Hi, we're missing a combined compressed air filter and pressure regulator in our modular range, and machine builders keep asking for one. It hangs upright at the machine inlet, takes out water and dirt, and holds a steady pressure that the operator sets by hand and reads from the front. Plan for 60,000 a year. It has to fit the existing row: 62 mm between port faces, G3/8 in and out on one line. Our connector grips a 54 mm wide flange round each port from behind, with two screws 21.5 mm above and below the port axis on the outlet side. Some customers mount through a panel with an M44x1 ring nut (42.9 mm bore), some want a G1/8 outlet-pressure port at the rear, and the drain takes a soft 5 mm bore hose.

Supply is up to 16 bar, outlet 0.5 to 12 bar, and it should still hold 10 bar with the valve wide open. We need 3,500 l/min of free air from a 10 bar supply at a 6 bar setting. If the supply swings 5 bar, the outlet shouldn't move more than 0.3 bar. Setting should take under 2 Nm at 10 bar, lock without tools, and the outlet should bleed down by itself when someone turns the setting back. Stop dirt above 50 microns and hold at least 30 ml of water that you can see. Changing the filter must need no tools, the bowl mustn't shake loose, and nobody should be hit if it breaks. Keep it under 350 mm high, 85 mm deep and 1 kg. Halls run from 5 to 50 °C, with ordinary mineral oil in the air.

We die-cast, mould and machine in house. We can't impregnate castings; those go to an outside plant.

# The design

## What the pressures mean in newtons

I size everything that sees supply air for 20 bar, a quarter above the 16 bar limit. The bowl seals in a 48 mm bore, so its joint carries π/4 × 48² × 2 MPa = 3.6 kN.

The outlet pressure acts on a 37 mm effective diameter, 1,075 mm². At 10 bar that is 1,075 N. To hold 10 bar wide open, the setting spring must also beat the return spring (57 N) and the unbalanced supply force (up to 28 N), after it has already extended by the valve's 3 mm stroke.

## One column, 62 mm wide

Air enters port 1, drops through a cored duct, passes slanted vanes and spins in the bowl. Water runs down the wall below a baffle. The air crosses the filter element inward and rises to a valve in the middle of the body. The diaphragm, spring and knob stand above it.

| Choice | Taken | Alternative | Why it loses |
|---|---|---|---|
| Filter and regulator | stacked in one body | side by side | two 62 mm modules need 124 mm |
| Pressure sensing | diaphragm | sliding piston | 30 N of seal friction shifts the outlet 0.28 bar, nearly all of the 0.3 allowed |
| Valve | balanced poppet | plain poppet, 12 mm seat | 5 bar × 113 mm² = 57 N, or 0.53 bar at the outlet |
| Setting screw | stays at its height, nut slides | rises with the knob | the knob would travel 19.5 mm and leave its locking teeth |
| Setting spring | 77 N/mm | half as stiff | 30 mm more coils and 19.5 mm more travel make 363 mm |
| Bowl | clear, inside a guard | metal with a sight glass | adds a second pressure seal and a window |
| Gauge | flush, plugged in | round gauge on a threaded stem | about 40 mm proud makes about 102 mm of depth |

## Spring, screw and knob

The spring has 5 mm wire, 29 mm outside diameter and six active coils: 81,500 × 5⁴ / (8 × 24³ × 6) = 77 N/mm. Thirteen turns of a 1.5 mm pitch give 19.5 mm and, with 0.2 mm of preload, 1,510 N. With the valve 3 mm open 1,280 N remains, against the 1,160 N needed at 10 bar. The torsional stress is 8 × 1,510 × 24 / (π × 5³) = 740 MPa before curvature correction. The shortest working length is 46 mm, against 40 mm solid.

The brass nut slides in a hexagonal bore in the bonnet. The M10 thread is left-hand, so clockwise raises the pressure, by about 1.1 bar a turn. Its torque at full load is 1,510 N × 4.5 mm × (0.053 + 0.173) = 1.5 Nm. A plain collar at 8 mm mean radius would add 1.8 Nm, so a needle thrust bearing goes under the bonnet's roof. One and a half idle turns back free the spring.

The knob slides on the screw's 8 mm square. Pressed down, its ribs enter 24 teeth on the bonnet by 3.5 mm; lifting it 4 mm frees them. Pads in its skirt snap over an O-ring to hold either position.

## Valve and bleeding

The poppet's tail runs in a sealed 10 mm cup fed with outlet air through two holes. Only the ring between seat and cup feels the supply. The seat's lip is turned down to a width of 0.3 mm. If the rubber seals at its inner edge, 12 mm across, the ring is 35 mm² and 5 bar makes 17 N, or 0.16 bar. At its outer edge, 12.6 mm across, it is 46 mm² and 0.21 bar. Left 1 mm wide, as the casting gives it, the lip would reach 76 mm² and 0.36 bar, more than the 0.3 allowed. The seat is the larger, so the supply presses the valve shut.

At 3 mm stroke the narrowest annulus, round the stem below the outlet, is about 79 mm². Passing 3,500 l/min from 10 to 6 bar needs roughly 40 mm², about 1 mm of opening.

When the outlet exceeds the setting, the diaphragm lifts off the stem's round tip and air leaves through a 2 mm hole and the vents in the bonnet. After 1 mm the spring plate meets the bonnet, so the diaphragm's fold is not drawn taut.

## A bowl that opens by hand

The polycarbonate bowl has a 3.3 mm wall: 13 MPa of hoop stress at 20 bar, and about 20 MPa behind the seal groove, where 2.1 mm is left. It rests on a 45° cone in a glass-filled guard. Four lugs on the guard turn 45° onto ledges in the body. Each carries 900 N, about 8 MPa of mean shear over its 18 × 6.5 mm root. One lug is wider, so the guard enters only the way round in which it latches.

A sprung slide puts a tongue into the body and blocks turning. It takes no pressure load. The baffle then unscrews by its wing to free the element.

## Pieces and how we make them

| Pieces | Material | Process | What it asks of the shape |
|---|---|---|---|
| Body | aluminium A380 | die casting, machining, painting | cored front and rear for even walls, draft, 0.5 mm stock on machined faces |
| Bonnet, guard | PA6-GF30 | injection moulding | draft, side cores; bonnet gated through its journal bore, so the roof has no weld line |
| Front cover, cap, two coupling rails | PA6 | injection moulding | hooks of cover and rails freed by slides |
| Bowl, lens | PC | injection moulding, polished tools | round corners, sloped bowl floor |
| Knob, strip, holder, swirl disc, baffle, relief seat, slip ring, release slide, drain stem and nut | POM | injection moulding | threads formed in the tool, vanes that don't overlap |
| Diaphragm, poppet seal | NBR | compression moulding onto cloth and poppet | flash off the sealing bands |
| Diaphragm ply | polyester cloth | warm forming | follows the fold |
| Adjusting screw | steel C10C | cold heading, thread rolling | collar formed in two blows |
| Drive nut | brass | sawing and turning hexagon bar | 30 mm across flats |
| Stem, poppet | aluminium 6061 | turning | middle of the stem stays as drawn bar |
| Spring plate | steel DC01 | stamping | shallow dish |
| Springs | spring steel; stainless | coiling | main spring's ends ground |

At 60,000 a year the die and moulds are justified. Zinc would suit the body's die too, but is 2.4 times as dense: even a 200 g aluminium body would gain 280 g and pass 1 kg. Castings go out for pore sealing before paint.

Bought: gauge, 40 µm element, thrust bearing and washers, G1/8 plug with ring, eight O-rings, drain clip, screws and washers.

## Building it from the middle outward

1. Push the poppet and stem, with their rings, into the body from below. Add the return spring, swirl disc and holder, then the element and baffle.
2. Stake relief seat, diaphragm and spring plate together. Lay them in from above with slip ring and main spring.
3. Run the nut onto the screw, rivet the tip over the stop washer, add the bearing and screw down the bonnet.
4. Fit detent ring, knob, washers, screw and strip.
5. Fit rails, outlet seal, gauge, lens, cover with cap, and rear plug.
6. Fit the drain to the bowl, snap the bowl into the guard, twist it into the body and snap in the slide. Test for leaks and function.

## Check against the brief

- **62 mm, G3/8, flange, connector screws, rear G1/8:** met, with 54 mm flanges and screw grooves 21.5 mm above and below the port axis.
- **M44x1 panel nut:** met with knob and detent ring off; all above the thread is 42.6 mm or less. Panel and nut share 12 mm of neck.
- **Hose:** met, 6.4 mm barb for a soft 5 mm bore.
- **Supply 16 bar:** stresses worked at 20 bar; burst and creep to be tested on guards that have taken up moisture.
- **0.5 to 12 bar, 10 bar held wide open:** the range is met by calculation: with the valve about to open, 12 bar takes about 1,340 of the spring's 1,510 N. Holding 10 bar wide open isn't shown yet, with only about 120 N (10%) to spare. Spring tolerance, ring friction and the diaphragm's change of area over its stroke can use that up, so they have to be summed before release and the result tested.
- **3,500 l/min:** to be tested.
- **0.3 bar for a 5 bar swing:** to be tested, and may be missed if the rings rub too hard. The areas give 0.16 to 0.21 bar, depending on where the rubber seals on the lip, and ring friction adds to it: at worst 0.09 bar, or 9 N, is left for that. Whether so thin a lip cuts into the rubber has to be tested too. If the limit is missed, the cup must become wider, closer to the seat's 12 mm.
- **Under 2 Nm:** met by calculation, 1.5 Nm even at the stop.
- **Tool-free lock, bleeding down, tool-free filter change:** met.
- **50 microns:** met by the element's 40 µm rating.
- **30 ml, visible:** met, about 37 ml to the mark.
- **Bowl can't shake loose:** the slide blocks turning; vibration to be tested.
- **Breakage:** the guard encloses the bowl except for its window, a small slit, the slot behind the slide, the drain's hole and the bottom vents; to be tested.
- **Size:** met, 314 mm high with the knob lifted, 76 mm deep.
- **Mass:** met, 875 g.
- **5 to 50 °C, mineral oil:** materials suit, and NBR, POM and polyamide stand the oil; to be tested with the burst and creep trials, the polycarbonate bowl with oil on it.

Weak spots, all still open:

- The outlet sags about 0.8 bar per millimetre of opening: (77 + 8) N/mm over 1,075 mm². At 3,500 l/min a 6 bar setting would thus give about 5.2 bar; the buyer has to say whether that is steady enough.
- Nothing locks the bowl against opening under pressure, so the line must be vented first. It could fly off in someone's hands, so before release the bayonet must change until the pressure itself keeps the bowl from turning. That need is missed, and the model doesn't have the change. To be worked out are hollows in the ledges into which the pressure drives the lugs, the strength that this leaves, and the height to lift the lugs out again: the bowl's collar has only 0.3 mm above it.
- Solvents and ester oils attack polycarbonate. The bowl needs a warning, which isn't in the model yet.
- The 2 mm bleed is slow and is no safety valve. Machines that can't stand supply pressure need their own, and the instructions must say so.
- The bowl needs about 70 mm of free height below it to come off.

design.py (build123d, millimetres) builds the pieces and their assembly, and ends with product, the parts list, where each made piece names the folder of its shop programs. Its other words: bodies: what moves as one, the first standing still; joins: how the copies of a body hold; joints: a tree, each at 0 in the pose drawn; after: joints that move first; holds_by: the pair that keeps a setting, or hand, or load; stops: copies that meet at the end of a range; couples: gears, screws, belts and cables; followers: pushed along until they touch; springs: their two ends; order: each copy with the way it comes from, and how far; show: about six seconds of the product at work; stands: false if it is held, hung or bolted down; mounted: what a wall, door or bench holds; set: formed after fitting; bends: pressed aside as the other moves; yearly: how many are made in a year; spec: the ratings, loads, sizes and flows of such a product; turn: leaves its place by turning. Part 1 of 2:

FILE: design.py
"""Compressed air filter regulator, G3/8, 0.5 to 12 bar, with flush gauge, guarded bowl and manual drain."""
from math import radians, sqrt, tan

from build123d import *


# O-rings, thrust bearing, adjusting screw, bayonet and drain nut are greased for life.
DRAFT, DIE_DRAFT, STOCK, PLAY = 0.6, 2, 0.5, 0.2
G38, G38_PITCH, G38_DRILL = 16.66, 1.337, 15.25  # ISO 228 G3/8
G18, G18_PITCH, G18_DRILL = 9.73, 0.907, 8.8  # ISO 228 G1/8

# Body; all heights count from its underside
WIDTH, BLOCK_W, BASE_H, BODY_H, COLLAR_R = 62, 52, 14.5, 86, 30.8
FACE, SIDE = WIDTH / 2, BLOCK_W / 2
PORT_Z, PORT_GRIP, PORT_THREAD, PORT_DRILLED, PORT_CSK = 46, 12.8, 15.6, 18, 18
PAD_W, PAD_H, FLANGE_W, FLANGE_H, FLANGE_T = 48, 38, 54, 28, 2
KEY_Y, KEY_W, KEY_H = 16.5, 5.5, 2.2
LEDGE_W, LEDGE_TOP, GROOVE_OFF, GROOVE_H, CATCH_W, CATCH_H = 39, 78, 21.5, 5, 3.5, 7
CATCH_OFF = GROOVE_OFF - (CATCH_H - GROOVE_H) / 2
FACE_SEAL_R, FACE_SEAL_W, FACE_SEAL_DEPTH = 14.2, 3.4, 2  # the ring is stretched on
POCKET_W, POCKET_Z0, POCKET_Z1, WEB, DUCT_W = 48, 16.5, 81, 2, 19
BOSS_Y, BOSS_THREAD, BOSS_DRILLED, GASKET_T = 26.5, 11, 13.5, 1.5
SOCKET_R, SOCKET_H, NOTCH_W, NOTCH_KEY, TRACK_R, TRACK_Z, TRACK_H = 26.3, 12.8, 22.5, 2.6, 29, 4, 7
SEAL_BORE, SEAL_BORE_TOP, SEAL_LEAD, CEILING_Z = 48, 21, 3.7, 24
HUB_Z, HOLDER_D, HOLDER_DRILL, HUB_THREAD, HUB_DRILLED, FINE_PITCH = SEAL_BORE_TOP, 24, 22.5, 10.5, 12.8, 1.5
SEAT_Z, SEAT_D, LIP_D, THROAT_TOP, GUIDE_Z, GUIDE_D, STROKE = 34, 12, 12.6, 57, 58.5, 5.5, 3
CHAMBER_R, CHAMBER_Z, CLAMP_Z, ASPIRATOR_X, ASPIRATOR_D, ASPIRATOR_BOSS = 21, 65, 72, 11, 2, 8
BONNET_D, BONNET_THREAD, CLAMP_BORE, RELIEF_Z, RELIEF_W, RELIEF_D = 56, 9, 51, 75, 3, 56.4

# Front cover and gauge
COVER_Z0, COVER_Z1, COVER_EDGE, COVER_CROWN, COVER_WALL = 15, 78, 6, 14, 2
LENS, LENS_WALL, SCOOP_DEPTH, DIAL_DEPTH, CASE_DEPTH, SWEEP = 30, 1.2, 8.4, 8, 5, 270
PEG_X, PEG_Y, PEG_D = 13, 6, 4
GAUGE_BORE, GAUGE_REAMED, GAUGE_DRILLED, GAUGE_LEAD, GAUGE_RING, GAUGE_GROOVE = 10, 10, 11, 1.2, 5.5, 7.6
EAR_X, EAR_T, EAR_TAPPED, EAR_DRILLED = 20.5, 2, 7.5, 9.5

# Setting head
FLANGE_R, SHOULDER_R, SHOULDER_H, PLINTH_H, NECK_D, NECK_FLATS = 29, 25.5, 3.5, 6, 44, 41  # M44x1 panel thread
NECK_H, LAND_R = 23, 21.3  # all above the thread passes the 42.9 bore of a panel nut
VENT_X, VENT_W = 10.8, 7.6
KNOB_Z, KNOB_R, KNOB_H, KNOB_DOME, KNOB_WALL, LIFT = 104, 24.9, 78.5, 3, 2.3, 4
FLUTES, FLUTE_W, FLUTE_H, FLUTE_DEPTH, ARROW_R, ARROW_ARC = 5, 7, 61.5, 1, 21, 60
STRIP_W, STRIP_Z, STRIP_WALL, VEE_Z, VEE = 17, 170, 1.6, 3, 0.8
BONNET_TOP, ROOF, ROOF_FILLET, BARREL_R, TEETH, TEETH_H, TOOTH_W, LOCK_H = 160, 4.5, 2, 19.5, 24, 5, 1.6, 3.5
DETENT_Z, DETENT_D, DETENT_PAD = 115, 40, 0.9
SCREW_D, SCREW_PITCH, TURNS, SQUARE, JOURNAL_D, COLLAR_D, COLLAR_H = 10, 1.5, 13, 8, 11.8, 20, 3
THRUST_BORE, THRUST_D, RACE_T, NEEDLE_D = 12, 26, 1, 2  # AXK 1226 between two AS 1226
NUT_AF, NUT_H, SPIGOT_D, SPIGOT_H, RUN_OUT = 30, 4.5, 18, 9.5, 2.5
IDLE_TURNS = 1.5  # back from where the spring touches, so that the longest spring comes free too
NUT_TRAVEL, BACK_OFF = TURNS * SCREW_PITCH, IDLE_TURNS * SCREW_PITCH
COLLAR_Z = BONNET_TOP - ROOF - 2 * RACE_T - NEEDLE_D - COLLAR_H
NUT_Z = COLLAR_Z - BACK_OFF
STOP_DROP, STOP_BORE, STOP_D, STOP_T = BACK_OFF + NUT_H + SPIGOT_H + NUT_TRAVEL, 6.4, 12, 1.6  # ISO 7089 M6 washer
TIP_D, RIVET_D, RIVET_HEAD, RIVET_H = 8, STOP_BORE - PLAY, 9.5, 2.5  # the screw's tip is riveted over that washer
SCREW_TOP, THREAD_END, SCREW_TAPPED, SCREW_DRILLED = STRIP_Z + LIFT - COLLAR_Z, STOP_DROP - 1.5, 9, 12
JOURNAL_TOP = BONNET_TOP - COLLAR_Z - 0.5

# Diaphragm and valve
RUBBER_D, RIM_GAP, HUB_GAP, PLATE_D, PLATE_T, DISC_T, STUD_D, STUD_WALL, SLIP_T = CLAMP_BORE - 2 * PLAY, 1.6, 1.2, 30, 1.5, 3, 16, 1.5, 2.4
FOLD_R, FOLD_W, FOLD_BEND, WEB_T, PLY_T, PLY_R, BEAD_R, HUB_BEAD_R, BEAD_H = 18.5, 3.8, 1.6, 1.1, 0.3, 24, 22.8, 10.5, 1
DISH_R, DISH_H, DISH_FLARE, RELIEF_LIFT = 16.3, 5.2, 30, 1
STAKE_D, STAKE_H, RELIEF_HOLE, RELIEF_CONE = 18.4, 1.5, 2, 2.2
DIAPHRAGM_Z, BONNET_NOSE = CLAMP_Z + RIM_GAP - HUB_GAP / 2, CLAMP_Z + RIM_GAP + SLIP_T - BODY_H
DISC_Z, PLATE_Z = DIAPHRAGM_Z - HUB_GAP / 2 - DISC_T, DIAPHRAGM_Z + HUB_GAP / 2
POPPET_D, POPPET_L, POPPET_HEAD, POPPET_BOSS, FACING_T, CUP_BORE, TAIL_D = 15.5, 18, 3.5, 9.5, 1.5, 10, 9.6  # the cup is smaller than the seat: supply presses it shut
POPPET_Z, TAIL_RING, TAIL_GROOVE, TAIL_BORE, TAIL_DEPTH = SEAT_Z + 0.2, 15, 7.5, 6, 11.5
BALANCE_R, BALANCE_D, BALANCE_DEPTH, RING_GROOVE = 3.1, 1.5, 10, 2
STEM_BAR, STEM_D, STEM_NECK, PIN_D, PIN_TIGHT, PIN_L = 6, 4, 6, 3, 0.03, 6
PISTON_D, PISTON_Z0, PISTON_Z1, STEM_RING, STEM_GROOVE = GUIDE_D - 0.09, 21.5, 31.5, 29, 2.9  # hard anodising adds 0.03
STEM_L = DISC_Z + RELIEF_CONE - STEM_D / 2 * (sqrt(2) - 1) - POPPET_Z

# Filter
SWIRL_H, SWIRL_HUB_R, SWIRL_R, VANES, VANE_H, VANE_T = 13, 14.5, 19, 12, 4.5, 1.7
HOLDER_Z, HOLDER_H, HOLDER_BORE, HOLDER_FLANGE, CUP_FLOOR, CUP_H, ROD_D, ROD_L = HUB_Z - SWIRL_H, 21, 19, 2.5, 2, 16, 12, 42
ELEMENT_D, ELEMENT_BORE, ELEMENT_L, BAFFLE_R, BAFFLE_BOSS, ROD_THREAD, ROD_AF = 30, 22, 45, 17, 29.5, 25.5, 13
ELEMENT_Z = HOLDER_Z - HOLDER_FLANGE - ELEMENT_L

# Bowl, guard, latch and drain
GUARD_R, GUARD_W, GUARD_L, BULGE_R, GUARD_WALL = 30.8, 44, 106, 25.7, 2.5
WINDOW_X0, WINDOW_X1, WINDOW_Z0, WINDOW_Z1, LEVEL_Z, INDEX_Z = -17, -6, -85, -21, -54, -5
GUARD_BORE_R, WING_R, BAND_R, LUG_R, LUG_H, LUG_RAMP, STOP_W, TWIST, END_PLAY = 23.2, 27.6, 26.2, 28.7, 6.5, 1.2, 3.1, 45, 0.3
BOWL_Z, BOWL_R, BOWL_WALL, BOWL_FLOOR, BOWL_RIM, BOWL_RING, BOWL_BOSS = TRACK_Z + LUG_H, 23, 3.3, -90, 10, 6.8, 11
CONE_R, CONE_W, CONE_SLOPE, BOWL_COLLAR, BOWL_GLAND = 25.3, 1.3, 45, 2, 2.1  # a steep seat, which hardly bends the bowl's collar
FLOOR_T, FLOOR_SLOPE, BOSS_R, CATCH_ARC = 4.2, 20, 8, 25
SLIDE_X, SLIDE_W, SLIDE_H, SLIDE_T, THUMB_R = 11, 15, 20.5, 1.4, 34
SLOT_X, SLOT_W, SLOT_H, SLIDE_TRAVEL, LATCH_SPRING_Y, LATCH_SEAT = 9, 8, 16, 3.5, -27.5, 5
TONGUE_X, TONGUE_R, TONGUE_W, TONGUE_H = 16.2, 29.3, 4, 2.5
DRAIN_NUT_D, DRAIN_NUT_L, DRAIN_RIBS, BARB_D, HANG = 16, 15, 16, 6.4, 124
DRAIN_BORE, DRAIN_DEPTH, DRAIN_D, DRAIN_AF, DRAIN_PITCH, DRAIN_LIFT, DRAIN_RING, NUT_FLOAT = 8.4, 7.6, 8, 6.5, 1.25, 2.5, 5.7, 0.7
HOSE_ROOM, HOSE_DEPTH = 10, DRAIN_LIFT + NUT_FLOAT

# Springs: wire, outside, active coils, free and fitted length
MAIN_FITTED = NUT_Z - NUT_H - PLATE_Z - PLATE_T
MAIN_SPRING = (5, 29, 6, MAIN_FITTED + 0.2, MAIN_FITTED)
RETURN_SPRING = (1, 5.7, 10, 21.5, POPPET_Z - POPPET_L + TAIL_DEPTH - HOLDER_Z - CUP_FLOOR)
LATCH_SPRING = (0.35, 3, 12, 17, GUARD_WALL + SLOT_H - LATCH_SEAT)

ON = (Align.CENTER, Align.CENTER, Align.MIN)
UNDER = (Align.CENTER, Align.CENTER, Align.MAX)
CUT, COMMON = Mode.SUBTRACT, Mode.INTERSECT


def lean(length, angle=DRAFT):
    return length * tan(radians(angle))


def turned(*points):
    """An outline of (radius, height) revolved about z; a third number rounds that corner."""
    with BuildPart() as part:
        with BuildSketch(Plane.XZ) as outline:
            Polygon(*[p[:2] for p in points], align=None)
            for r, z, radius in (p for p in points if len(p) == 3):
                fillet(outline.vertices().sort_by_distance((r, z, 0))[0], radius)
        revolve(axis=Axis.Z)
    return part.part


def ring(bore, outside, height):
    with BuildPart() as part:
        Cylinder(outside / 2, height, align=ON)
        Cylinder(bore / 2, height, align=ON, mode=CUT)
    return part.part


def tapped(d, drill, threaded, drilled):
    """A blind tapped hole, down from z = 0."""
    return turned((0, 0), (0, -drilled - 0.3 * drill), (drill / 2, -drilled), (drill / 2, -threaded), (d / 2, -threaded), (d / 2, 0))


def tapered(plane, centre, width, height, depth, draft=DRAFT):
    """A drafted rectangular pad that stands on a plane."""
    with BuildPart() as part:
        with BuildSketch(), Locations(centre):
            Rectangle(width, height)
        extrude(amount=depth, taper=draft)
    return plane * part.part


def coupling_side():
    """Port pad, ledges and gussets of the outlet side, as cast; drawn about the port."""
    proud, base = FACE + STOCK - SIDE, BASE_H - PORT_Z
    with BuildPart() as side:
        with BuildSketch():
            Rectangle(PAD_W, PAD_H)
        extrude(amount=proud, taper=DIE_DRAFT)
        with BuildSketch() as flange:
            Rectangle(FLANGE_W, FLANGE_H + 3)
            chamfer(flange.vertices(), 2)
        extrude(amount=proud, taper=DIE_DRAFT)
        for way in (1, -1):
            add(tapered(Plane.XY, (way * KEY_Y, way * PAD_H / 2), KEY_W, 2 * KEY_H, proud, -DIE_DRAFT), mode=CUT)
        for width, out, back, way in ((PAD_W, proud, base - 1, -1), (LEDGE_W, proud, LEDGE_TOP - PORT_Z, 1), (PAD_W, 2.5, LEDGE_TOP - PORT_Z, 1)):
            for height in (0, out):
                slope, ridge = way * (GROOVE_OFF + GROOVE_H / 2 + lean(height, 42)), back - way * lean(height, DIE_DRAFT)
                with BuildSketch(Plane.XY.offset(height)), Locations((0, (slope + ridge) / 2)):
                    Rectangle(width - 2 * lean(height, DIE_DRAFT), abs(ridge - slope))
            loft(ruled=True)
        with BuildSketch(Plane.YZ.offset(FLANGE_W / 2), Plane.YZ.offset(-FLANGE_W / 2)):
            Polygon((base, 0), (base + 5, 0), (base, 3), align=None)
        extrude(amount=1, both=True)
    return Pos(SIDE, 0, PORT_Z) * (Plane.YZ * side.part)


def pocket_outline():
    with BuildPart() as outline:
        add(tapered(Plane.ZX.offset(-FACE), ((POCKET_Z0 + POCKET_Z1) / 2, 0), POCKET_Z1 - POCKET_Z0, POCKET_W, FACE - WEB / 2, 1.5))
        fillet(outline.edges() - outline.faces().sort_by(Axis.Y)[0].edges(), 1.2)
    return outline.part


def body_pockets():
    """The coring from front and rear, which leaves even walls round bores and passages."""
    with BuildPart() as pockets:
        add(pocket_outline())
        with Locations(Location((0, 0, PORT_Z), (90, 0, 0))):
            Cone(9, 7.8, BOSS_Y + STOCK, align=ON, mode=CUT)
        mirror(about=Plane.XZ)
        # Bosses for the gauge's screws and round the aspirator
        for way in (1, -1):
            add(tapered(Plane.ZX.offset(-FACE), (PORT_Z, way * (EAR_X + 1)), 6, 8, FACE, -1.5), mode=CUT)
        with Locations((ASPIRATOR_X, 0, PORT_Z)):
            Cylinder(ASPIRATOR_BOSS / 2, CHAMBER_Z - PORT_Z, align=ON, mode=CUT)
        add(turned((0, BASE_H), (27, BASE_H), (27, CEILING_Z + 2.8, 2), (14.5, CEILING_Z + 3.7, 1.5), (14.5, SEAT_Z + 4, 2), (9.5, SEAT_Z + 5),
                   (9.5, CHAMBER_Z - 3.6, 1.5), (24.5, CHAMBER_Z - 2.6, 2), (24.5, CLAMP_Z - 3.2), (28, CLAMP_Z - 3, 2),
                   (30.3, CLAMP_Z + 1, 2), (30.3, BODY_H), (0, BODY_H)), mode=CUT)
        with Locations((0, 0, PORT_Z)):
            Cylinder(10.8, WIDTH, rotation=(0, 90, 0), mode=CUT)
        with BuildSketch(Plane.YZ.offset(-7.5)):
            wall = DUCT_W / 2 + 2.3
            Polygon((-wall, CEILING_Z), (wall, CEILING_Z), (wall - 0.6, PORT_Z + 1.5), (0, PORT_Z + 4), (0.6 - wall, PORT_Z + 1.5), align=None)
        extrude(amount=-SIDE, mode=CUT)
    return pockets.part


def port_cores():
    """The outlet runs into the throat; the inlet ends a wall short of it."""
    with BuildPart() as cores:
        for way, end in ((1, 2.5), (-1, 8.5)):
            with Locations(Location((way * (FACE + STOCK), 0, PORT_Z), (0, -way * 90, 90 - way * 90))):
                Cone(7.3, 6.5, FACE + STOCK - end, align=ON)
    return cores.part


def gauge_cores():
    """From both gauge ports into the throat."""
    with BuildPart() as cores, Locations(*[Location((0, way * (BOSS_Y + STOCK), PORT_Z), (way * 90, 0, 0)) for way in (1, -1)]):
        Cone(4.1, 3.4, BOSS_Y + STOCK - 4, align=ON)
    return cores.part


def inlet_duct():
    """From the end of port 1 down into the bowl."""
    low, rise = CEILING_Z - 1, PORT_Z - CEILING_Z
    with BuildPart() as duct:
        add(turned((14.7, low), (23.2, low), (23.2 - lean(rise, 1.5), low + rise, 1), (14.7 + lean(rise, 1.5), low + rise, 1)))
        add(tapered(Plane.XY.offset(low), (-SIDE / 2, 0), SIDE, DUCT_W, rise, 1.5), mode=COMMON)
        with Locations(Location((PORT_GRIP - FACE, 0, PORT_Z), (0, -88.5, 0))):
            Cylinder(10.3, 10, align=ON, mode=CUT)
    return duct.part


def tongue(play=0):
    """The latch's tongue, or with play the pocket that takes it."""
    inner, outer, root, tip = TONGUE_R - play, GUARD_R + SLIDE_T - 0.1 + play, -GUARD_WALL, TONGUE_H + 2 * play
    slope = lean(tip - root, DIE_DRAFT)
    with BuildPart() as part:
        add(turned((inner, root), (outer, root), (outer - slope, tip), (inner + slope, tip)))
        add(tapered(Plane.XY.offset(root), (TONGUE_X, -GUARD_R), TONGUE_W + 2 * play, GUARD_R, tip - root, DIE_DRAFT), mode=COMMON)
    return part.part


def make_body_casting():
    top = BODY_H + STOCK
    with BuildPart() as body:
        with Locations((0, 0, -STOCK)):
            Box(WIDTH + 2 * STOCK, WIDTH, BASE_H + STOCK, align=ON)
        fillet(body.edges().filter_by(Axis.Z), 1.2)
        Box(BLOCK_W, WIDTH, top, align=ON)
        with Locations((0, 0, top)):
            Cylinder(COLLAR_R, top - LEDGE_TOP + 1, align=UNDER)
        side = coupling_side()
        add([side, side.mirror(Plane.YZ)])
        # Bevels behind the pads' flanges, where a module connector grips
        with BuildSketch(Plane.XY.offset(PORT_Z)):
            Polygon((SIDE, PAD_W / 2), (FACE - FLANGE_T, FLANGE_W / 2), (FACE - FLANGE_T, FACE), (SIDE - 0.3, FACE), align=None)
            mirror(about=Plane.YZ)
            mirror(about=Plane.XZ)
        extrude(amount=FLANGE_H / 2 + 2, both=True, mode=CUT)
        add(body_pockets(), mode=CUT)
        add([port_cores(), gauge_cores()], mode=CUT)
        for way in (1, -1):
            inward = Plane((way * (FACE + STOCK), 0, PORT_Z), (0, 1, 0), (-way, 0, 0))
            for place in GridLocations(PAD_W + CATCH_W + 0.2, 2 * CATCH_OFF, 2, 2).local_locations:
                add(tapered(inward.offset(FACE + STOCK - SIDE), place, CATCH_W, CATCH_H, 3, 3), mode=CUT)
            add(tapered(Plane((way * (FACE + STOCK), 0, BASE_H / 2), (0, 1, 0), (-way, 0, 0)), (0, 0), 8.5, 8.5, STOCK + 0.4, 10), mode=CUT)
        # Bowl socket with the seal's lead-in, valve chamber, seat lip, throat and the lead-in for the stem's ring
        cored = SEAL_BORE / 2 - 0.3
        add(turned((0, -STOCK), (SOCKET_R + 0.4, -STOCK), (SOCKET_R - 0.1, SOCKET_H), (cored + lean(SEAL_LEAD, 15), SOCKET_H),
                   (cored, SOCKET_H + SEAL_LEAD), (23.3, CEILING_Z), (14.7, CEILING_Z),
                   (14.4, HUB_Z - STOCK), (10.95, HUB_Z - STOCK), (10.3, SEAT_Z + 1.5, 0.8), (8, SEAT_Z + 1.5), (6.7, SEAT_Z - STOCK),
                   (SEAT_D / 2, SEAT_Z - STOCK), (5.3, THROAT_TOP), (3.4, THROAT_TOP), (2.5, GUIDE_Z), (0, GUIDE_Z)), mode=CUT)
        add(inlet_duct(), mode=CUT)
        # Diaphragm chamber, with ribs that stop the plate right under the main spring
        add(turned((0, GUIDE_Z), (2, GUIDE_Z), (2.4, DISC_Z - STROKE), (6, DISC_Z - STROKE), (6.5, CHAMBER_Z), (CHAMBER_R - 0.4, CHAMBER_Z, 1),
                   (CHAMBER_R, CLAMP_Z + STOCK), (25, CLAMP_Z + STOCK), (25.2, RELIEF_Z + STOCK), (26.5, RELIEF_Z + STOCK), (26.95, top), (0, top)), mode=CUT)
        with BuildSketch(Plane.XY.offset(CHAMBER_Z)), PolarLocations(10, 6, 30):
            Rectangle(11, 2.8)
        extrude(amount=DISC_Z - STROKE - CHAMBER_Z, taper=10)
        # Bayonet entries, of which only the rear one takes the wide lug; latch pocket and corner coring
        mouth = turned((0, -STOCK), (TRACK_R + 0.2, -STOCK), (TRACK_R - 0.1, TRACK_Z + 1), (0, TRACK_Z + 1))
        for centre, *size in (((0, 0), NOTCH_W + 0.2, WIDTH), ((0, 0), WIDTH, NOTCH_W + 0.2), ((NOTCH_KEY, FACE), NOTCH_W + 0.2, FACE)):
            add(mouth & tapered(Plane.XY.offset(-STOCK), centre, *size, TRACK_Z + 2, DIE_DRAFT), mode=CUT)
        add(tongue(0.25), mode=CUT)
        with Locations((0, 0, -STOCK)):
            with GridLocations(50, 50, 2, 2):
                Cone(3.5, 2.8, 12.5, align=ON, mode=CUT)
            with Locations(*GridLocations(54.5, 35, 2, 2).local_locations, (-17.5, -27.25), (-17.5, 27.25), (17.5, 27.25), (18, -27)):
                Cone(2, 1.4, 12.5, align=ON, mode=CUT)
    return body.part


def make_body():
    with BuildPart() as body:
        add(make_body_casting())
        Box(WIDTH, WIDTH + 2, BODY_H, align=ON, mode=COMMON)
        # M56x1.5 for the bonnet (tightened to 25 Nm), its relief and the diaphragm ledge
        add(turned((0, CLAMP_Z), (CLAMP_BORE / 2, CLAMP_Z), (CLAMP_BORE / 2, RELIEF_Z), (RELIEF_D / 2, RELIEF_Z), (RELIEF_D / 2, RELIEF_Z + RELIEF_W),
                   (BONNET_D / 2, RELIEF_Z + RELIEF_W), (BONNET_D / 2, BODY_H), (0, BODY_H)), mode=CUT)
        # Bayonet track, seal bore, M24x1.5 for the holder, seat lip and stem guide
        with Locations((0, 0, TRACK_Z)):
            Cylinder(TRACK_R, TRACK_H, align=ON, mode=CUT)
        add(turned((0, SOCKET_H), (SEAL_BORE / 2, SOCKET_H), (SEAL_BORE / 2, SEAL_BORE_TOP),
                   (HOLDER_D / 2, HUB_Z), (HOLDER_D / 2, HUB_Z + HUB_THREAD), (HOLDER_DRILL / 2, HUB_Z + HUB_THREAD),
                   (HOLDER_DRILL / 2, HUB_Z + HUB_DRILLED), (9, HUB_Z + HUB_DRILLED), (9, SEAT_Z + 1), (LIP_D / 2 + 0.6, SEAT_Z + 1),
                   (LIP_D / 2, SEAT_Z + 0.4), (LIP_D / 2, SEAT_Z), (GUIDE_D / 2, SEAT_Z), (GUIDE_D / 2, CLAMP_Z), (0, CLAMP_Z)), mode=CUT)
        with Locations((ASPIRATOR_X, 0, PORT_Z)):
            Cylinder(ASPIRATOR_D / 2, CLAMP_Z - PORT_Z, align=ON, mode=CUT)
        with Locations(*[Location((way * FACE, 0, PORT_Z), (0, -way * 90, 0)) for way in (1, -1)]):
            add(turned((0, 0), (PORT_CSK / 2, 0), (G38 / 2, (PORT_CSK - G38) / 2), (G38 / 2, PORT_THREAD), (G38_DRILL / 2, PORT_THREAD),
                       (G38_DRILL / 2, PORT_DRILLED), (0, PORT_DRILLED)), mode=CUT)
        with Locations(Location((FACE, 0, PORT_Z), (0, -90, 0))):
            add(ring(2 * FACE_SEAL_R, 2 * (FACE_SEAL_R + FACE_SEAL_W), FACE_SEAL_DEPTH), mode=CUT)
        # Gauge ports: a reamed socket in front, with two M3 beside it, and G1/8 at the rear
        with Locations(Location((0, -BOSS_Y, PORT_Z), (-90, 0, 0))):
            r = GAUGE_BORE / 2
            add(turned((0, -1), (9, -1), (9, 0), (r + lean(GAUGE_LEAD, 30), 0), (r, GAUGE_LEAD), (r, GAUGE_REAMED), (r - 0.1, GAUGE_REAMED),
                       (r - 0.1, GAUGE_DRILLED), (0, GAUGE_DRILLED)), mode=CUT)
        with Locations(*[Location((x, -FACE, PORT_Z), (90, 0, 0)) for x in (-EAR_X, EAR_X)]):
            add(tapped(3, 2.5, EAR_TAPPED, EAR_DRILLED), mode=CUT)
        with Locations(Location((0, BOSS_Y, PORT_Z), (90, 0, 0))):
            add(turned((0, -1), (9, -1), (9, 0), (G18 / 2, 0), (G18 / 2, BOSS_THREAD), (G18_DRILL / 2, BOSS_THREAD), (G18_DRILL / 2, BOSS_DRILLED),
                       (0, BOSS_DRILLED)), mode=CUT)
    return body.part


def crown(inset, z0, z1, draft=0):
    """All that lies behind the cover's curved front, less an inset; y = 0 is the body's front face."""
    rise = COVER_CROWN - COVER_EDGE
    radius = (SIDE**2 + rise**2) / (2 * rise)
    return Pos(0, radius - COVER_CROWN) * turned((0, z0), (radius - inset, z0), (radius - inset - lean(z1 - z0, draft), z1), (0, z1))


def make_front_cover():
    height, middle, wall = COVER_Z1 - COVER_Z0, (0, (COVER_Z0 + COVER_Z1) / 2 - PORT_Z), COVER_WALL
    scoop = Plane.XZ.offset(SCOOP_DEPTH)
    with BuildPart() as room:
        add(tapered(Plane.XZ, middle, BLOCK_W - 2 * wall, height - 2 * wall, COVER_CROWN))
        add(crown(wall, -height, height), mode=COMMON)
        add(tapered(scoop.offset(-wall), (0, 0), WIDTH, LENS + 2 * wall, COVER_CROWN, -DRAFT), mode=CUT)
    with BuildPart() as cover:
        add(tapered(Plane.XZ, middle, BLOCK_W, height, COVER_CROWN + 1))
        add(crown(0, -height, height), mode=COMMON)
        chamfer(cover.faces().filter_by(GeomType.CYLINDER).edges(), 0.3)
        add(room.part, mode=CUT)
        add(tapered(scoop, (0, 0), WIDTH, LENS + 0.1, COVER_CROWN, -DRAFT), mode=CUT)
        Box(LENS, 2 * COVER_CROWN, LENS, mode=CUT)
        # Hooks into the body's side windows
        arm, catch = POCKET_W / 2 - PLAY, FACE - PAD_W / 2 - CATCH_W + PLAY
        for z in (-CATCH_OFF, CATCH_OFF):
            with BuildSketch(Plane.XY.offset(z)):
                Polygon((arm - 0.9, -6.5), (arm + 0.7, -5.5), (arm + 0.7, 0), (arm, 0), (arm, catch), (arm + 0.5, catch), (arm + 0.5, catch + 0.2),
                        (arm, catch + 1.3), (arm - 0.75, catch + 1.3), align=None)
                mirror(about=Plane.YZ)
            extrude(amount=CATCH_H / 2 - 0.5, both=True)
        with Locations((0, -PEG_Y, COVER_Z1 - PORT_Z)), GridLocations(2 * PEG_X, 0, 2, 1):
            Cylinder(PEG_D / 2, 2 * wall, align=UNDER, mode=CUT)
    return cover.part


def make_cover_cap():
    height, wall = BODY_H - COVER_Z1, 1.6
    with BuildPart() as cap:
        for inset, mode in ((0, Mode.ADD), (wall, CUT)):
            add(crown(inset, 0, height - inset, DRAFT) & tapered(Plane.XY, (0, -COVER_CROWN), BLOCK_W - 2 * inset, 2 * (COVER_CROWN - inset), height), mode=mode)
        chamfer(cap.edges().group_by(Axis.Z)[-1], 0.3)
        # Pegs into the cover, and tabs under the edge of the body's pocket
        with Locations((0, -PEG_Y)), GridLocations(2 * PEG_X, 0, 2, 1):
            add(turned((1, -3), (PEG_D / 2 - 0.2, -3), (PEG_D / 2 + 0.05, -2.4), (PEG_D / 2 + 0.05, 0), (PEG_D / 2 + 0.2, height - wall), (0.85, height - wall)))
        with Locations((0, 1)), GridLocations(POCKET_W - 8, 0, 2, 1):
            Box(5, 3, POCKET_Z1 - COVER_Z1 - PLAY, align=ON)
    return cap.part


def make_lens():
    size, back = LENS - PLAY, Plane.XZ.offset(CASE_DEPTH)
    with BuildPart() as lens:
        add(tapered(back, (0, 0), size, size, COVER_CROWN) & crown(0, -LENS, LENS))
        add(tapered(back, (0, 0), LENS + 4, LENS + 2, SCOOP_DEPTH - COVER_WALL - CASE_DEPTH - 0.1))  # flange
        add(tapered(back, (0, 0), size - 2 * LENS_WALL, size - 2 * LENS_WALL, COVER_CROWN) & crown(LENS_WALL, -LENS, LENS), mode=CUT)
    return lens.part


def make_gauge():
    dial = LENS - 2 * LENS_WALL - 0.6
    with BuildPart() as gauge:
        Box(LENS + 4, LENS + 2, CASE_DEPTH, align=ON)
        Box(dial, dial, DIAL_DEPTH, align=ON)
        # Plug-in stem with the O-ring's groove, and two ears for screws
        stem, groove, seal = GAUGE_BORE / 2 - 0.1, GAUGE_GROOVE / 2, BOSS_Y - FACE - GAUGE_RING
        add(turned((0, 0), (0, seal - 3), (stem, seal - 3), (stem, seal - RING_GROOVE / 2), (groove, seal - RING_GROOVE / 2),
                   (groove, seal + RING_GROOVE / 2), (stem, seal + RING_GROOVE / 2), (stem, 0)))
        with BuildSketch():
            SlotCenterToCenter(2 * EAR_X, 6)
            with GridLocations(2 * EAR_X, 0, 2, 1):
                Circle(1.7, mode=CUT)
        extrude(amount=EAR_T)
        # Scales: 0 to 16 bar outside, psi on the arc inside
        with BuildSketch(Plane.XY.offset(DIAL_DEPTH)):
            Circle(7.2)
            Circle(6.9, mode=CUT)
            Polygon((0, 0), (-9, -9), (9, -9), align=None, mode=CUT)
            for radius, count, length, width in ((12.3, 33, 1.4, 0.25), (11.8, 9, 2.4, 0.4), (6.5, 13, 1.2, 0.25)):
                with PolarLocations(radius, count, -45, SWEEP, endpoint=True):
                    Rectangle(length, width)
        extrude(amount=-0.2, mode=CUT)
        with Locations((0, 0, DIAL_DEPTH)):
            Hole(0.55, 4)
    return gauge.part


def make_pointer():
    with BuildPart() as pointer:
        with BuildSketch(Plane.XY.offset(0.6)):
            Polygon((-7.5, -1.6), (0, -0.8), (12.5, -0.25), (12.5, 0.25), (0, 0.8), (-7.5, 1.6), align=None)
            Circle(2)
        extrude(amount=0.6)
        with Locations((0, 0, 0.6)):
            Cylinder(0.5, 4.5, align=UNDER)
    return pointer.part


def make_blanking_plug():  # DIN 908 G1/8
    with BuildPart() as plug:
        add(turned((0, -8), (G18 / 2, -8), (G18 / 2, 0), (7, 0), (7, 3), (0, 3)))
        with BuildSketch(Plane.XY.offset(3)):
            RegularPolygon(2.5, 6, major_radius=False)
        extrude(amount=-5, mode=CUT)
    return plug.part


def make_coupling_rail():
    """Lines an outlet groove and guides a module connector's screw; z points out of the groove's floor."""
    half, proud, leg, wall = GROOVE_H / 2 - 0.1, FACE - SIDE, PAD_W / 2 + 0.3, SIDE - POCKET_W / 2 + 0.4
    with BuildPart() as rail:
        with BuildSketch(Plane.YZ):
            Polygon((-half, 0), (half, 0), (half, proud - 2), (half - 0.1, proud), (half - 1, proud), (half - 1.2, 2.2), (0, 1.3), (1 - half, 1.3),
                    (-half - 1.5, proud - 1.2), (-half - 1.7, proud), (-half - 3.7, proud), (-half - 3.7, proud - 0.8), align=None)
        extrude(amount=LEDGE_W / 2 + 2, both=True)
        Box(2 * leg, 2 * half, 1.3, align=ON)
        with Locations((-KEY_Y, half + KEY_H / 2 - 0.5, proud)):
            Box(KEY_W - 0.4, KEY_H + 0.6, 2, align=UNDER)
        # Hooks that clasp the wall between two windows
        with BuildSketch(Plane.XZ.offset(half - 0.2)):
            Polygon((leg, 1.3), (leg, -wall), (leg - 0.6, -wall), (leg - 0.6, -wall - 0.3), (leg + 0.2, -wall - 1.5), (leg + 1, -wall - 1.5),
                    (leg + 1.1, 0), (leg + 3, 0), (leg + 3, 1.3), align=None)
            mirror(about=Plane.YZ)
        extrude(amount=0.6 - CATCH_H)
    return rail.part


def bonnet_bore():
    """The room over the diaphragm, and the hexagon in which the drive nut slides."""
    depth, guide = BONNET_TOP - BODY_H - ROOF - BONNET_NOSE, COLLAR_Z - STOP_DROP - BODY_H
    with BuildPart() as bore:
        add(turned((0, BONNET_NOSE), (23.8, BONNET_NOSE), (23.6, -0.5, 2), (20.5, 0.5), (17.3, 4.5), (16.9, guide), (0, guide)))
        # Ribs that bear on the slip ring's whole width; a step in them stops the spring plate as it lifts
        with BuildSketch(Plane.XY.offset(BONNET_NOSE)), PolarLocations(CHAMBER_R + 0.5, 18, 10):
            Rectangle(7.6, 1.8)
        extrude(amount=5 - BONNET_NOSE, taper=-1, mode=CUT)
        with Locations((0, 0, BONNET_NOSE)):
            Cone(CHAMBER_R, CHAMBER_R - 0.2, PLATE_Z + DISH_H + RELIEF_LIFT - BODY_H - BONNET_NOSE, align=ON)
        with BuildSketch(Plane.XY.offset(BONNET_NOSE)):
            RegularPolygon(NUT_AF / 2 + 0.1 + lean(depth, 0.5), 6, major_radius=False, rotation=30)
        extrude(amount=depth, taper=0.5)
        fillet(bore.edges().group_by(Axis.Z)[-1], ROOF_FILLET)
    return bore.part


def tooth(inner, outer, length):
    """A locking tooth that hangs from its point at z = 0; the point finds the gap between two others."""
    root = TOOTH_W / 2 + lean(length)
    with BuildPart() as part:
        with BuildSketch(Plane.YZ):
            Polygon((0, 0), (-TOOTH_W / 2, -1), (-root, -length), (root, -length), (TOOTH_W / 2, -1), align=None)
        extrude(amount=outer)
        add(turned((inner - lean(length), -length), (outer, -length), (outer - lean(length), 0), (inner, 0)), mode=COMMON)
    return part.part


def make_bonnet():
    top, nose, neck, groove = BONNET_TOP - BODY_H, BONNET_NOSE, NECK_D / 2, DETENT_Z - BODY_H
    thread_end, neck_h = -BONNET_THREAD, KNOB_Z - BODY_H - PLINTH_H
    with BuildPart() as vents:
        for x in (-VENT_X, VENT_X):
            add(tapered(Plane.ZX.offset(-neck), (PLINTH_H + neck_h / 2 + 0.5, x), neck_h - 1, VENT_W, 15, 1))
        Cylinder(BARREL_R - 0.5, top, align=ON, mode=CUT)
        for x in (-VENT_X, VENT_X):
            add(tapered(Plane.ZX.offset(-neck), (PLINTH_H + neck_h / 2 + 1, x), 6, 2, 13, 1))
        mirror(about=Plane.XZ)
    with BuildPart() as bonnet:
        add(turned((0, nose), (BONNET_D / 2 - 1.2, nose), (BONNET_D / 2, thread_end), (BONNET_D / 2, 0), (FLANGE_R, 0),
                   (FLANGE_R, 1.7), (SHOULDER_R, SHOULDER_H, 3), (neck + 0.8, SHOULDER_H + 0.2, 1), (neck + 0.8, PLINTH_H - 0.5), (neck, PLINTH_H),
                   (neck, NECK_H), (LAND_R, NECK_H + 0.7), (LAND_R, groove - 1.2), (DETENT_D / 2, groove - 1.1), (DETENT_D / 2, groove + 1.1),
                   (LAND_R, groove + 1.2), (LAND_R, groove + 3.5),
                   (BARREL_R + 0.4, groove + 4, 1), (BARREL_R, top), ((JOURNAL_D + PLAY) / 2, top), (JOURNAL_D / 2 + 0.15, top - ROOF), (0, top - ROOF)))
        add(bonnet_bore(), mode=CUT)
        with Locations((0, 0, top)), PolarLocations(0, TEETH, 180 / TEETH):
            add(tooth(BARREL_R - 1, LAND_R, TEETH_H))
        # Spanner flats on neck and plinth, spanner notches in the flange
        for flat, z0, z1 in ((NECK_FLATS / 2, PLINTH_H, PLINTH_H + neck_h), (NECK_FLATS / 2 + 0.8, SHOULDER_H + 0.5, PLINTH_H)):
            with BuildSketch(Plane.XY.offset(z0)), PolarLocations(flat, 2):
                Polygon((0, 0), (-0.2, -12), (4, -12), (4, 12), (-0.2, 12), align=None)
            extrude(amount=z1 - z0, mode=CUT)
        with BuildSketch(Plane.XY.offset(0.8)):
            with PolarLocations(FLANGE_R, 4, 45):
                Trapezoid(29, 10, 44, rotation=90)
            Circle(SHOULDER_R, mode=CUT)
        extrude(amount=SHOULDER_H, mode=CUT)
        add(vents.part, mode=CUT)
    return bonnet.part


def knob_form(inset=0, flare=DRAFT):
    """The knob's barrel and dome, less an inset."""
    rim, height = KNOB_R - inset + lean(KNOB_H, flare), KNOB_H - inset
    with BuildPart() as form:
        with BuildSketch(Plane.XZ):
            with BuildLine():
                Polyline((0, height + KNOB_DOME), (0, 0), (KNOB_R - inset, 0), (rim, height))
                TangentArc((0, height + KNOB_DOME), (rim, height), tangent=(1, 0))
            make_face()
        revolve(axis=Axis.Z)
    return form.part


def vees(size):
    """The V ribs at both ends of the knob's channel, or the notches in the strip that take them."""
    with BuildPart() as part:
        with BuildSketch(Plane.XZ.offset(KNOB_R - 3.5)), Locations((0, VEE_Z)), GridLocations(STRIP_W + 1, 0, 2, 1):
            RegularPolygon(size + 0.5, 4)
        extrude(amount=5)
        mirror(about=Plane.XZ)
    return part.part


def knob_channel():
    return tapered(Plane.XY.offset(STRIP_Z - KNOB_Z), (0, 0), STRIP_W, 4 * KNOB_R, 20, -0.5)


def make_knob():
    floor, hub, bore = STRIP_Z - KNOB_Z, BONNET_TOP - KNOB_Z, KNOB_R - KNOB_WALL
    with BuildPart() as pad:
        with BuildSketch(Plane.XZ), Locations((bore, DETENT_Z - KNOB_Z - LIFT / 2)):
            Polygon((0.1, -6.5), (0.1, 6.5), (-DETENT_PAD, 0), align=None)
        revolve(axis=Axis.Z, revolution_arc=12)
    with BuildPart() as room:
        add(knob_form(KNOB_WALL, -0.8))
        add(tapered(Plane.XY.offset(floor - KNOB_WALL), (0, 0), STRIP_W + 2 * KNOB_WALL, WIDTH, 20, -DRAFT), mode=CUT)
        # Drive hub, locking ribs and detent pads
        add(turned((0, hub), (8.3, hub), (8.5, floor), (0, floor)), mode=CUT)
        with Locations(Location((0, 0, hub - LOCK_H), (180, 0, 0))), PolarLocations(0, TEETH // 2):
            add(tooth(BARREL_R + 0.3, bore + 1, KNOB_H - hub + LOCK_H), mode=CUT)
        with PolarLocations(0, 6, 24):
            add(pad.part, mode=CUT)
    with BuildPart() as flutes:
        with BuildSketch(), PolarLocations(KNOB_R, FLUTES, -90):
            Rectangle(8, FLUTE_W + 0.5)
        extrude(amount=FLUTE_H, taper=0.5)
        add(knob_form(FLUTE_DEPTH), mode=CUT)
    with BuildPart() as arrow:  # raised on the dome: clockwise for more pressure
        with BuildSketch(Plane.XY.offset(KNOB_H)):
            SlotArc(Edge.make_circle(ARROW_R, start_angle=185 - ARROW_ARC / 2, end_angle=185 + ARROW_ARC / 2), 1)
            with PolarLocations(ARROW_R, 1, 185 - ARROW_ARC / 2):
                RegularPolygon(2.8, 3, rotation=-90)
        extrude(amount=KNOB_DOME)
        add(knob_form(-0.3), mode=COMMON)
    with BuildPart() as knob:
        add(knob_form())
        fillet(knob.edges().filter_by(GeomType.CIRCLE).sort_by(SortBy.LENGTH)[-1], 0.6)
        add(arrow.part)
        add([room.part, flutes.part], mode=CUT)
        add(knob_channel() - Pos(0, 0, floor) * vees(VEE - PLAY), mode=CUT)
        add(tapered(Plane.XY.offset(hub), (0, 0), SQUARE + 0.35, SQUARE + 0.35, floor - hub, 0.5), mode=CUT)
    return knob.part


def strip_hollow():
    """Room for the knob's screw; it leaves thin ends, which bow as they pass the V ribs."""
    end = KNOB_R + lean(STRIP_Z - KNOB_Z) - STRIP_WALL
    with BuildPart() as hollow:
        Cone(end, end - lean(20, 1), 20, align=ON)
        add(tapered(Plane.XY, (0, 0), STRIP_W - 2 * STRIP_WALL - 0.8, WIDTH, 20), mode=COMMON)
        add(Pos(0, 0, KNOB_Z - STRIP_Z) * knob_form(KNOB_WALL, 2), mode=COMMON)
    return hollow.part


def make_knob_strip():
    with BuildPart() as strip:
        add(Pos(0, 0, KNOB_Z - STRIP_Z) * knob_form())
        fillet(strip.edges().filter_by(GeomType.CIRCLE).sort_by(SortBy.LENGTH)[-1], 0.6)
        add(tapered(Plane.XY, (0, 0), STRIP_W - PLAY, WIDTH, 20, 0.5), mode=COMMON)
        add([strip_hollow(), vees(VEE)], mode=CUT)
    return strip.part


def make_adjusting_screw():  # M10 left-hand
    r, blank, tip, grip = SCREW_D / 2, 4.5, TIP_D / 2, -STOP_DROP - STOP_T
    with BuildPart() as screw:
        add(turned((0, grip - RIVET_H), (RIVET_HEAD / 2, grip - RIVET_H, 0.5), (RIVET_HEAD / 2, grip), (RIVET_D / 2, grip),
                   (RIVET_D / 2, -STOP_DROP), (tip, -STOP_DROP), (tip, -THREAD_END - 1), (blank, -THREAD_END), (r, 0.5 - THREAD_END),
                   (r, -RUN_OUT), (blank, -RUN_OUT), (blank, 0, 0.5), (COLLAR_D / 2, 0, 0.5),
                   (COLLAR_D / 2, COLLAR_H, 0.5), (JOURNAL_D / 2, COLLAR_H, 0.2), (JOURNAL_D / 2, JOURNAL_TOP), (0, JOURNAL_TOP)))
        Box(SQUARE, SQUARE, SCREW_TOP, align=ON)
        with Locations((0, 0, SCREW_TOP)):
            add(tapped(4, 3.3, SCREW_TAPPED, SCREW_DRILLED), mode=CUT)
    return screw.part


def make_drive_nut():
    with BuildPart() as nut:
        with BuildSketch():
            RegularPolygon(NUT_AF / 2, 6, major_radius=False)
        extrude(amount=-NUT_H - SPIGOT_H)
        add(turned((SCREW_D / 2, -NUT_H - SPIGOT_H), (SPIGOT_D / 2 - 1, -NUT_H - SPIGOT_H), (SPIGOT_D / 2, 1 - NUT_H - SPIGOT_H), (SPIGOT_D / 2, -NUT_H),
                   (NUT_AF, -NUT_H), (NUT_AF, 0), (SCREW_D / 2 + 0.5, 0), (SCREW_D / 2 + 0.5, -RUN_OUT - 0.5), (SCREW_D / 2, -RUN_OUT - 0.5)), mode=COMMON)
    return nut.part


def make_slip_ring():  # its lip traps the diaphragm's bead
    return turned((CHAMBER_R, 0, 0.6), (BEAD_R, 0), (BEAD_R, BEAD_H), (RUBBER_D / 2, BEAD_H), (RUBBER_D / 2, SLIP_T), (CHAMBER_R, SLIP_T))


def dish(inset, height):
    """All that lies inside the spring plate's outer face, less an inset."""
    corner = DISH_R - lean(inset, 45 - DISH_FLARE / 2)
    return turned((0, inset), (corner, inset, 2 * PLATE_T - inset), (corner + lean(height - inset, DISH_FLARE), height), (0, height))


def make_spring_plate():
    """Its rim centres the main spring, and meets the bonnet when the diaphragm lifts."""
    with BuildPart() as plate:
        add(dish(0, DISH_H))
        add(dish(PLATE_T, DISH_H), mode=CUT)
        Cylinder((STUD_D + PLAY) / 2, PLATE_T, align=ON, mode=CUT)
    return plate.part


def fold(depth):
    """The corners of the diaphragm's fold, outward, at a depth under its upper face; the flanks rise at 60 degrees."""
    z, half, foot = HUB_GAP / 2 - depth, FOLD_W / 2 - lean(depth, 30), FOLD_BEND - WEB_T + depth
    return [(FOLD_R - half, z, foot), (FOLD_R, z + lean(half, 60), FOLD_BEND - depth), (FOLD_R + half, z, foot)]


def make_diaphragm_ply():  # polyester cloth on the spring's side, which carries the pressure
    top = HUB_GAP / 2
    return turned((STUD_D / 2, top - PLY_T), *fold(PLY_T), (PLY_R, top - PLY_T), (PLY_R, top), *fold(0)[::-1], (STUD_D / 2, top))


def make_diaphragm(ply=PLY_T):  # hub and rim end in beads, and are squeezed by a sixth
    top, hub, rim, edge = HUB_GAP / 2, -HUB_GAP / 2 - 0.25, HUB_GAP / 2 - RIM_GAP - 0.3, RUBBER_D / 2 - 0.4
    with BuildPart() as diaphragm:
        add(turned((STUD_D / 2, hub - BEAD_H), (HUB_BEAD_R - 0.5, hub - BEAD_H, 0.5), (HUB_BEAD_R - 0.3, hub), (PLATE_D / 2 - 1, hub), (PLATE_D / 2, top - WEB_T),
                   *fold(WEB_T), (CHAMBER_R, top - WEB_T), (CHAMBER_R + 1, rim), (edge, rim, 0.5), (edge, top + BEAD_H + 0.2, 0.5),
                   (BEAD_R + 0.1, top + BEAD_H + 0.2, 0.5), (BEAD_R, top), *([(PLY_R, top), (PLY_R, top - ply)] if ply else []),
                   *fold(ply)[::-1], (STUD_D / 2, top - ply)))
    return diaphragm.part


def make_relief_seat(staked=True):
    """The lower diaphragm plate; its collar is staked over the spring plate, and a groove takes the diaphragm's inner bead."""
    outer, inner, grip = STUD_D / 2, STUD_D / 2 - STUD_WALL, DISC_T + HUB_GAP + PLATE_T
    head_r = STAKE_D / 2 if staked else outer
    head_h = STAKE_H * ((STAKE_D / 2) ** 2 - inner**2) / (head_r**2 - inner**2)
    with BuildPart() as seat:
        add(turned((RELIEF_CONE, 0), (PLATE_D / 2 - 0.5, 0), (PLATE_D / 2 - 0.6, DISC_T, 0.8), (HUB_BEAD_R, DISC_T),
                   (HUB_BEAD_R - 0.1, DISC_T - BEAD_H), (outer, DISC_T - BEAD_H), (outer, grip), (inner, grip), (inner - 0.1, DISC_T),
                   (RELIEF_HOLE / 2, DISC_T), (RELIEF_HOLE / 2, RELIEF_CONE - RELIEF_HOLE / 2)))
        with Locations((0, 0, grip)):
            add(ring(2 * inner, 2 * head_r, head_h))
    return seat.part


def make_valve_stem():
    r, pin, piston, groove = STEM_D / 2, (PIN_D + PIN_TIGHT) / 2, PISTON_D / 2, STEM_GROOVE / 2
    with BuildPart() as stem:
        add(turned((0, -PIN_L), (pin - 0.3, -PIN_L), (pin, 0.6 - PIN_L), (pin, 0), (r, 0), (r, STEM_NECK), (STEM_BAR / 2, STEM_NECK + 1),
                   (STEM_BAR / 2, PISTON_Z0 - 0.5), (piston, PISTON_Z0),
                   (piston, STEM_RING - RING_GROOVE / 2), (groove, STEM_RING - RING_GROOVE / 2), (groove, STEM_RING + RING_GROOVE / 2),
                   (piston, STEM_RING + RING_GROOVE / 2), (piston, PISTON_Z1), (r, PISTON_Z1 + 1), (r, STEM_L - r), (0, STEM_L - r)))
        with Locations((0, 0, STEM_L - r)):
            Sphere(r, arc_size1=0, align=ON)
    return stem.part


def make_poppet():
    tail, groove = TAIL_D / 2, TAIL_GROOVE / 2
    with BuildPart() as poppet:
        add(turned((PIN_D / 2, 0), (PIN_D / 2, TAIL_DEPTH - POPPET_L), (TAIL_BORE / 2, TAIL_DEPTH - POPPET_L), (TAIL_BORE / 2, -POPPET_L), (tail - 0.4, -POPPET_L),
                   (tail, 0.7 - POPPET_L), (tail, -TAIL_RING - RING_GROOVE / 2), (groove, -TAIL_RING - RING_GROOVE / 2), (groove, RING_GROOVE / 2 - TAIL_RING),
                   (tail, RING_GROOVE / 2 - TAIL_RING), (tail, -POPPET_HEAD), (POPPET_D / 2, -POPPET_HEAD), (POPPET_D / 2, -FACING_T),
                   (POPPET_BOSS / 2, -FACING_T), (POPPET_BOSS / 2, 0)))
        with PolarLocations(BALANCE_R, 2):
            add(turned((0, 0), (0, -BALANCE_DEPTH - 0.45), (BALANCE_D / 2, -BALANCE_DEPTH), (BALANCE_D / 2, 0)), mode=CUT)
    return poppet.part


def make_poppet_seal():
    return turned((POPPET_BOSS / 2, -FACING_T), (POPPET_D / 2, -FACING_T), (POPPET_D / 2, 0, 0.5), (POPPET_BOSS / 2, 0))


def make_filter_holder():
    bore, cup, rod, spigot = HOLDER_BORE / 2, CUP_BORE / 2, ROD_D / 2, ELEMENT_BORE / 2 - 0.1
    with BuildPart() as holder:
        add(turned((bore + 0.1, -HOLDER_FLANGE - 2), (spigot - 0.1, -HOLDER_FLANGE - 2), (spigot, -HOLDER_FLANGE), (ELEMENT_D / 2, -HOLDER_FLANGE),
                   (ELEMENT_D / 2, 0), (HOLDER_D / 2 + lean(SWIRL_H), 0), (HOLDER_D / 2, SWIRL_H), (HOLDER_D / 2, HOLDER_H), (bore + 0.2, HOLDER_H), (bore, 0)))
        # Balance cup and the hollow rod for the baffle, hung on four ribs
        add(turned((0, 0), (3.3, 0), (3.3 + lean(ROD_L), -ROD_L), (rod, -ROD_L), (rod, ROD_THREAD - ROD_L), (rod + 0.3, 0), (cup + 1.6, 0),
                   (cup + 1.3, CUP_H), (cup + 0.5, CUP_H), (cup + 0.05, CUP_H - 1), (cup - 0.07, CUP_FLOOR), (0, CUP_FLOOR)))
        # Hexagon by which it is tightened to 3 Nm, so that the finger-tight baffle comes off first
        with BuildSketch():
            RegularPolygon(ROD_AF / 2, 6, major_radius=False)
            Circle(rod - 1, mode=CUT)
        extrude(amount=ROD_THREAD + 2 - ROD_L, taper=0.5)
        with Locations((0, 0, CUP_FLOOR)):
            Cone(1.7, 1.5, 1.5, align=ON)
        with BuildSketch(), PolarLocations((bore + cup + 1.5) / 2, 4, 45):
            Rectangle(bore - cup, 1.6)
        extrude(amount=CUP_H - 2, taper=DRAFT)
    return holder.part

def make_swirl_disc():
    with BuildPart() as vane:
        with BuildSketch(Plane.YZ.offset(SWIRL_HUB_R - 1.5)):
            Polygon((-VANE_T / 2, 0), (VANE_T / 2, 0), (VANE_H + VANE_T / 2, VANE_H), (VANE_H - VANE_T / 2, VANE_H), align=None)
        extrude(amount=SWIRL_R - SWIRL_HUB_R + 2)
    with BuildPart() as disc:
        add(turned((HOLDER_D / 2 + 0.3, 0), (SWIRL_HUB_R, 0), (SWIRL_HUB_R - lean(SWIRL_H), SWIRL_H), (HOLDER_D / 2 + 0.15, SWIRL_H)))
        with PolarLocations(0, VANES):
            add(vane.part)
        Cone(SWIRL_R, SWIRL_R - lean(SWIRL_H), SWIRL_H, align=ON, mode=COMMON)
    return disc.part


def make_baffle():
    spigot = ELEMENT_BORE / 2 - 0.1
    with BuildPart() as baffle:
        add(turned((0, -2), (ELEMENT_D / 2 - 1.5, -2, 1), (BAFFLE_R - 2, -10), (BAFFLE_R, -10), (ELEMENT_D / 2 + 0.2, 0), (spigot, 0), (spigot - 0.2, 1.2),
                   (ROD_D / 2 + 2.3, 1.2, 0.8), (ROD_D / 2 + 2, BAFFLE_BOSS), (ROD_D / 2, BAFFLE_BOSS), (ROD_D / 2, BAFFLE_BOSS - ROD_THREAD - 1),
                   (ROD_D / 2 - 0.9, BAFFLE_BOSS - ROD_THREAD - 2), (ROD_D / 2 - 1, 0.5, 1), (0, 0.5)))
        # A wing across the skirt, for the fingers
        add(tapered(Plane.XY.offset(-9.5), (0, 0), 1.5, ELEMENT_D, 8, -1))
    return baffle.part


def make_bowl():
    floor, spigot, root, catch = BOWL_FLOOR - BOWL_Z, SEAL_BORE / 2 - 0.15, SEAL_BORE / 2 - BOWL_GLAND, -BOWL_Z - GUARD_WALL - PLAY
    foot, boss = BOWL_R - lean(-floor), floor - BOWL_BOSS
    with BuildPart() as barb:  # snaps under the guard's neck
        with BuildSketch(Plane.XZ):
            Polygon((BOWL_R - 1, catch), (BOWL_R - 1, catch - 5), (GUARD_BORE_R + 0.35, catch - 0.5), (GUARD_BORE_R + 0.35, catch), align=None)
        revolve(axis=Axis.Z, revolution_arc=CATCH_ARC)
    with BuildPart() as key:  # two flats keep the drain stem from turning
        with Locations((0, 0, boss)):
            Cone(DRAIN_D / 2 + 0.1, DRAIN_D / 2 + 0.15, BOWL_BOSS - DRAIN_DEPTH, align=ON)
        add(tapered(Plane.XY.offset(boss), (0, 0), DRAIN_AF + PLAY, 2 * DRAIN_D, BOWL_BOSS, -DRAFT), mode=COMMON)
    with BuildPart() as bowl:
        add(turned((0, boss), (BOSS_R, boss), (BOSS_R + 0.2, floor - FLOOR_T, 3), (foot, floor - FLOOR_T + lean(foot - BOSS_R, FLOOR_SLOPE), 12),
                   (BOWL_R, -lean(CONE_R - BOWL_R, CONE_SLOPE), 3), (CONE_R, 0), (CONE_R, BOWL_COLLAR), (spigot, BOWL_COLLAR, 0.5),
                   (spigot, BOWL_RING - 1.7), (root, BOWL_RING - 1.6, 0.4), (root, BOWL_RING + 1.6, 0.4),
                   (spigot, BOWL_RING + 1.7), (spigot - 0.3, BOWL_RIM), (BOWL_R - BOWL_WALL + lean(BOWL_RIM), BOWL_RIM),
                   (foot - BOWL_WALL, floor + lean(foot - BOWL_WALL - BOSS_R, FLOOR_SLOPE), 9), (BOSS_R, floor, 2), (DRAIN_BORE / 2 + 0.05, floor),
                   (DRAIN_BORE / 2 - 0.03, floor - DRAIN_DEPTH), (0, floor - DRAIN_DEPTH)))
        add(key.part, mode=CUT)
        with PolarLocations(0, 2, 90 - CATCH_ARC / 2):
            add(barb.part)
    return bowl.part
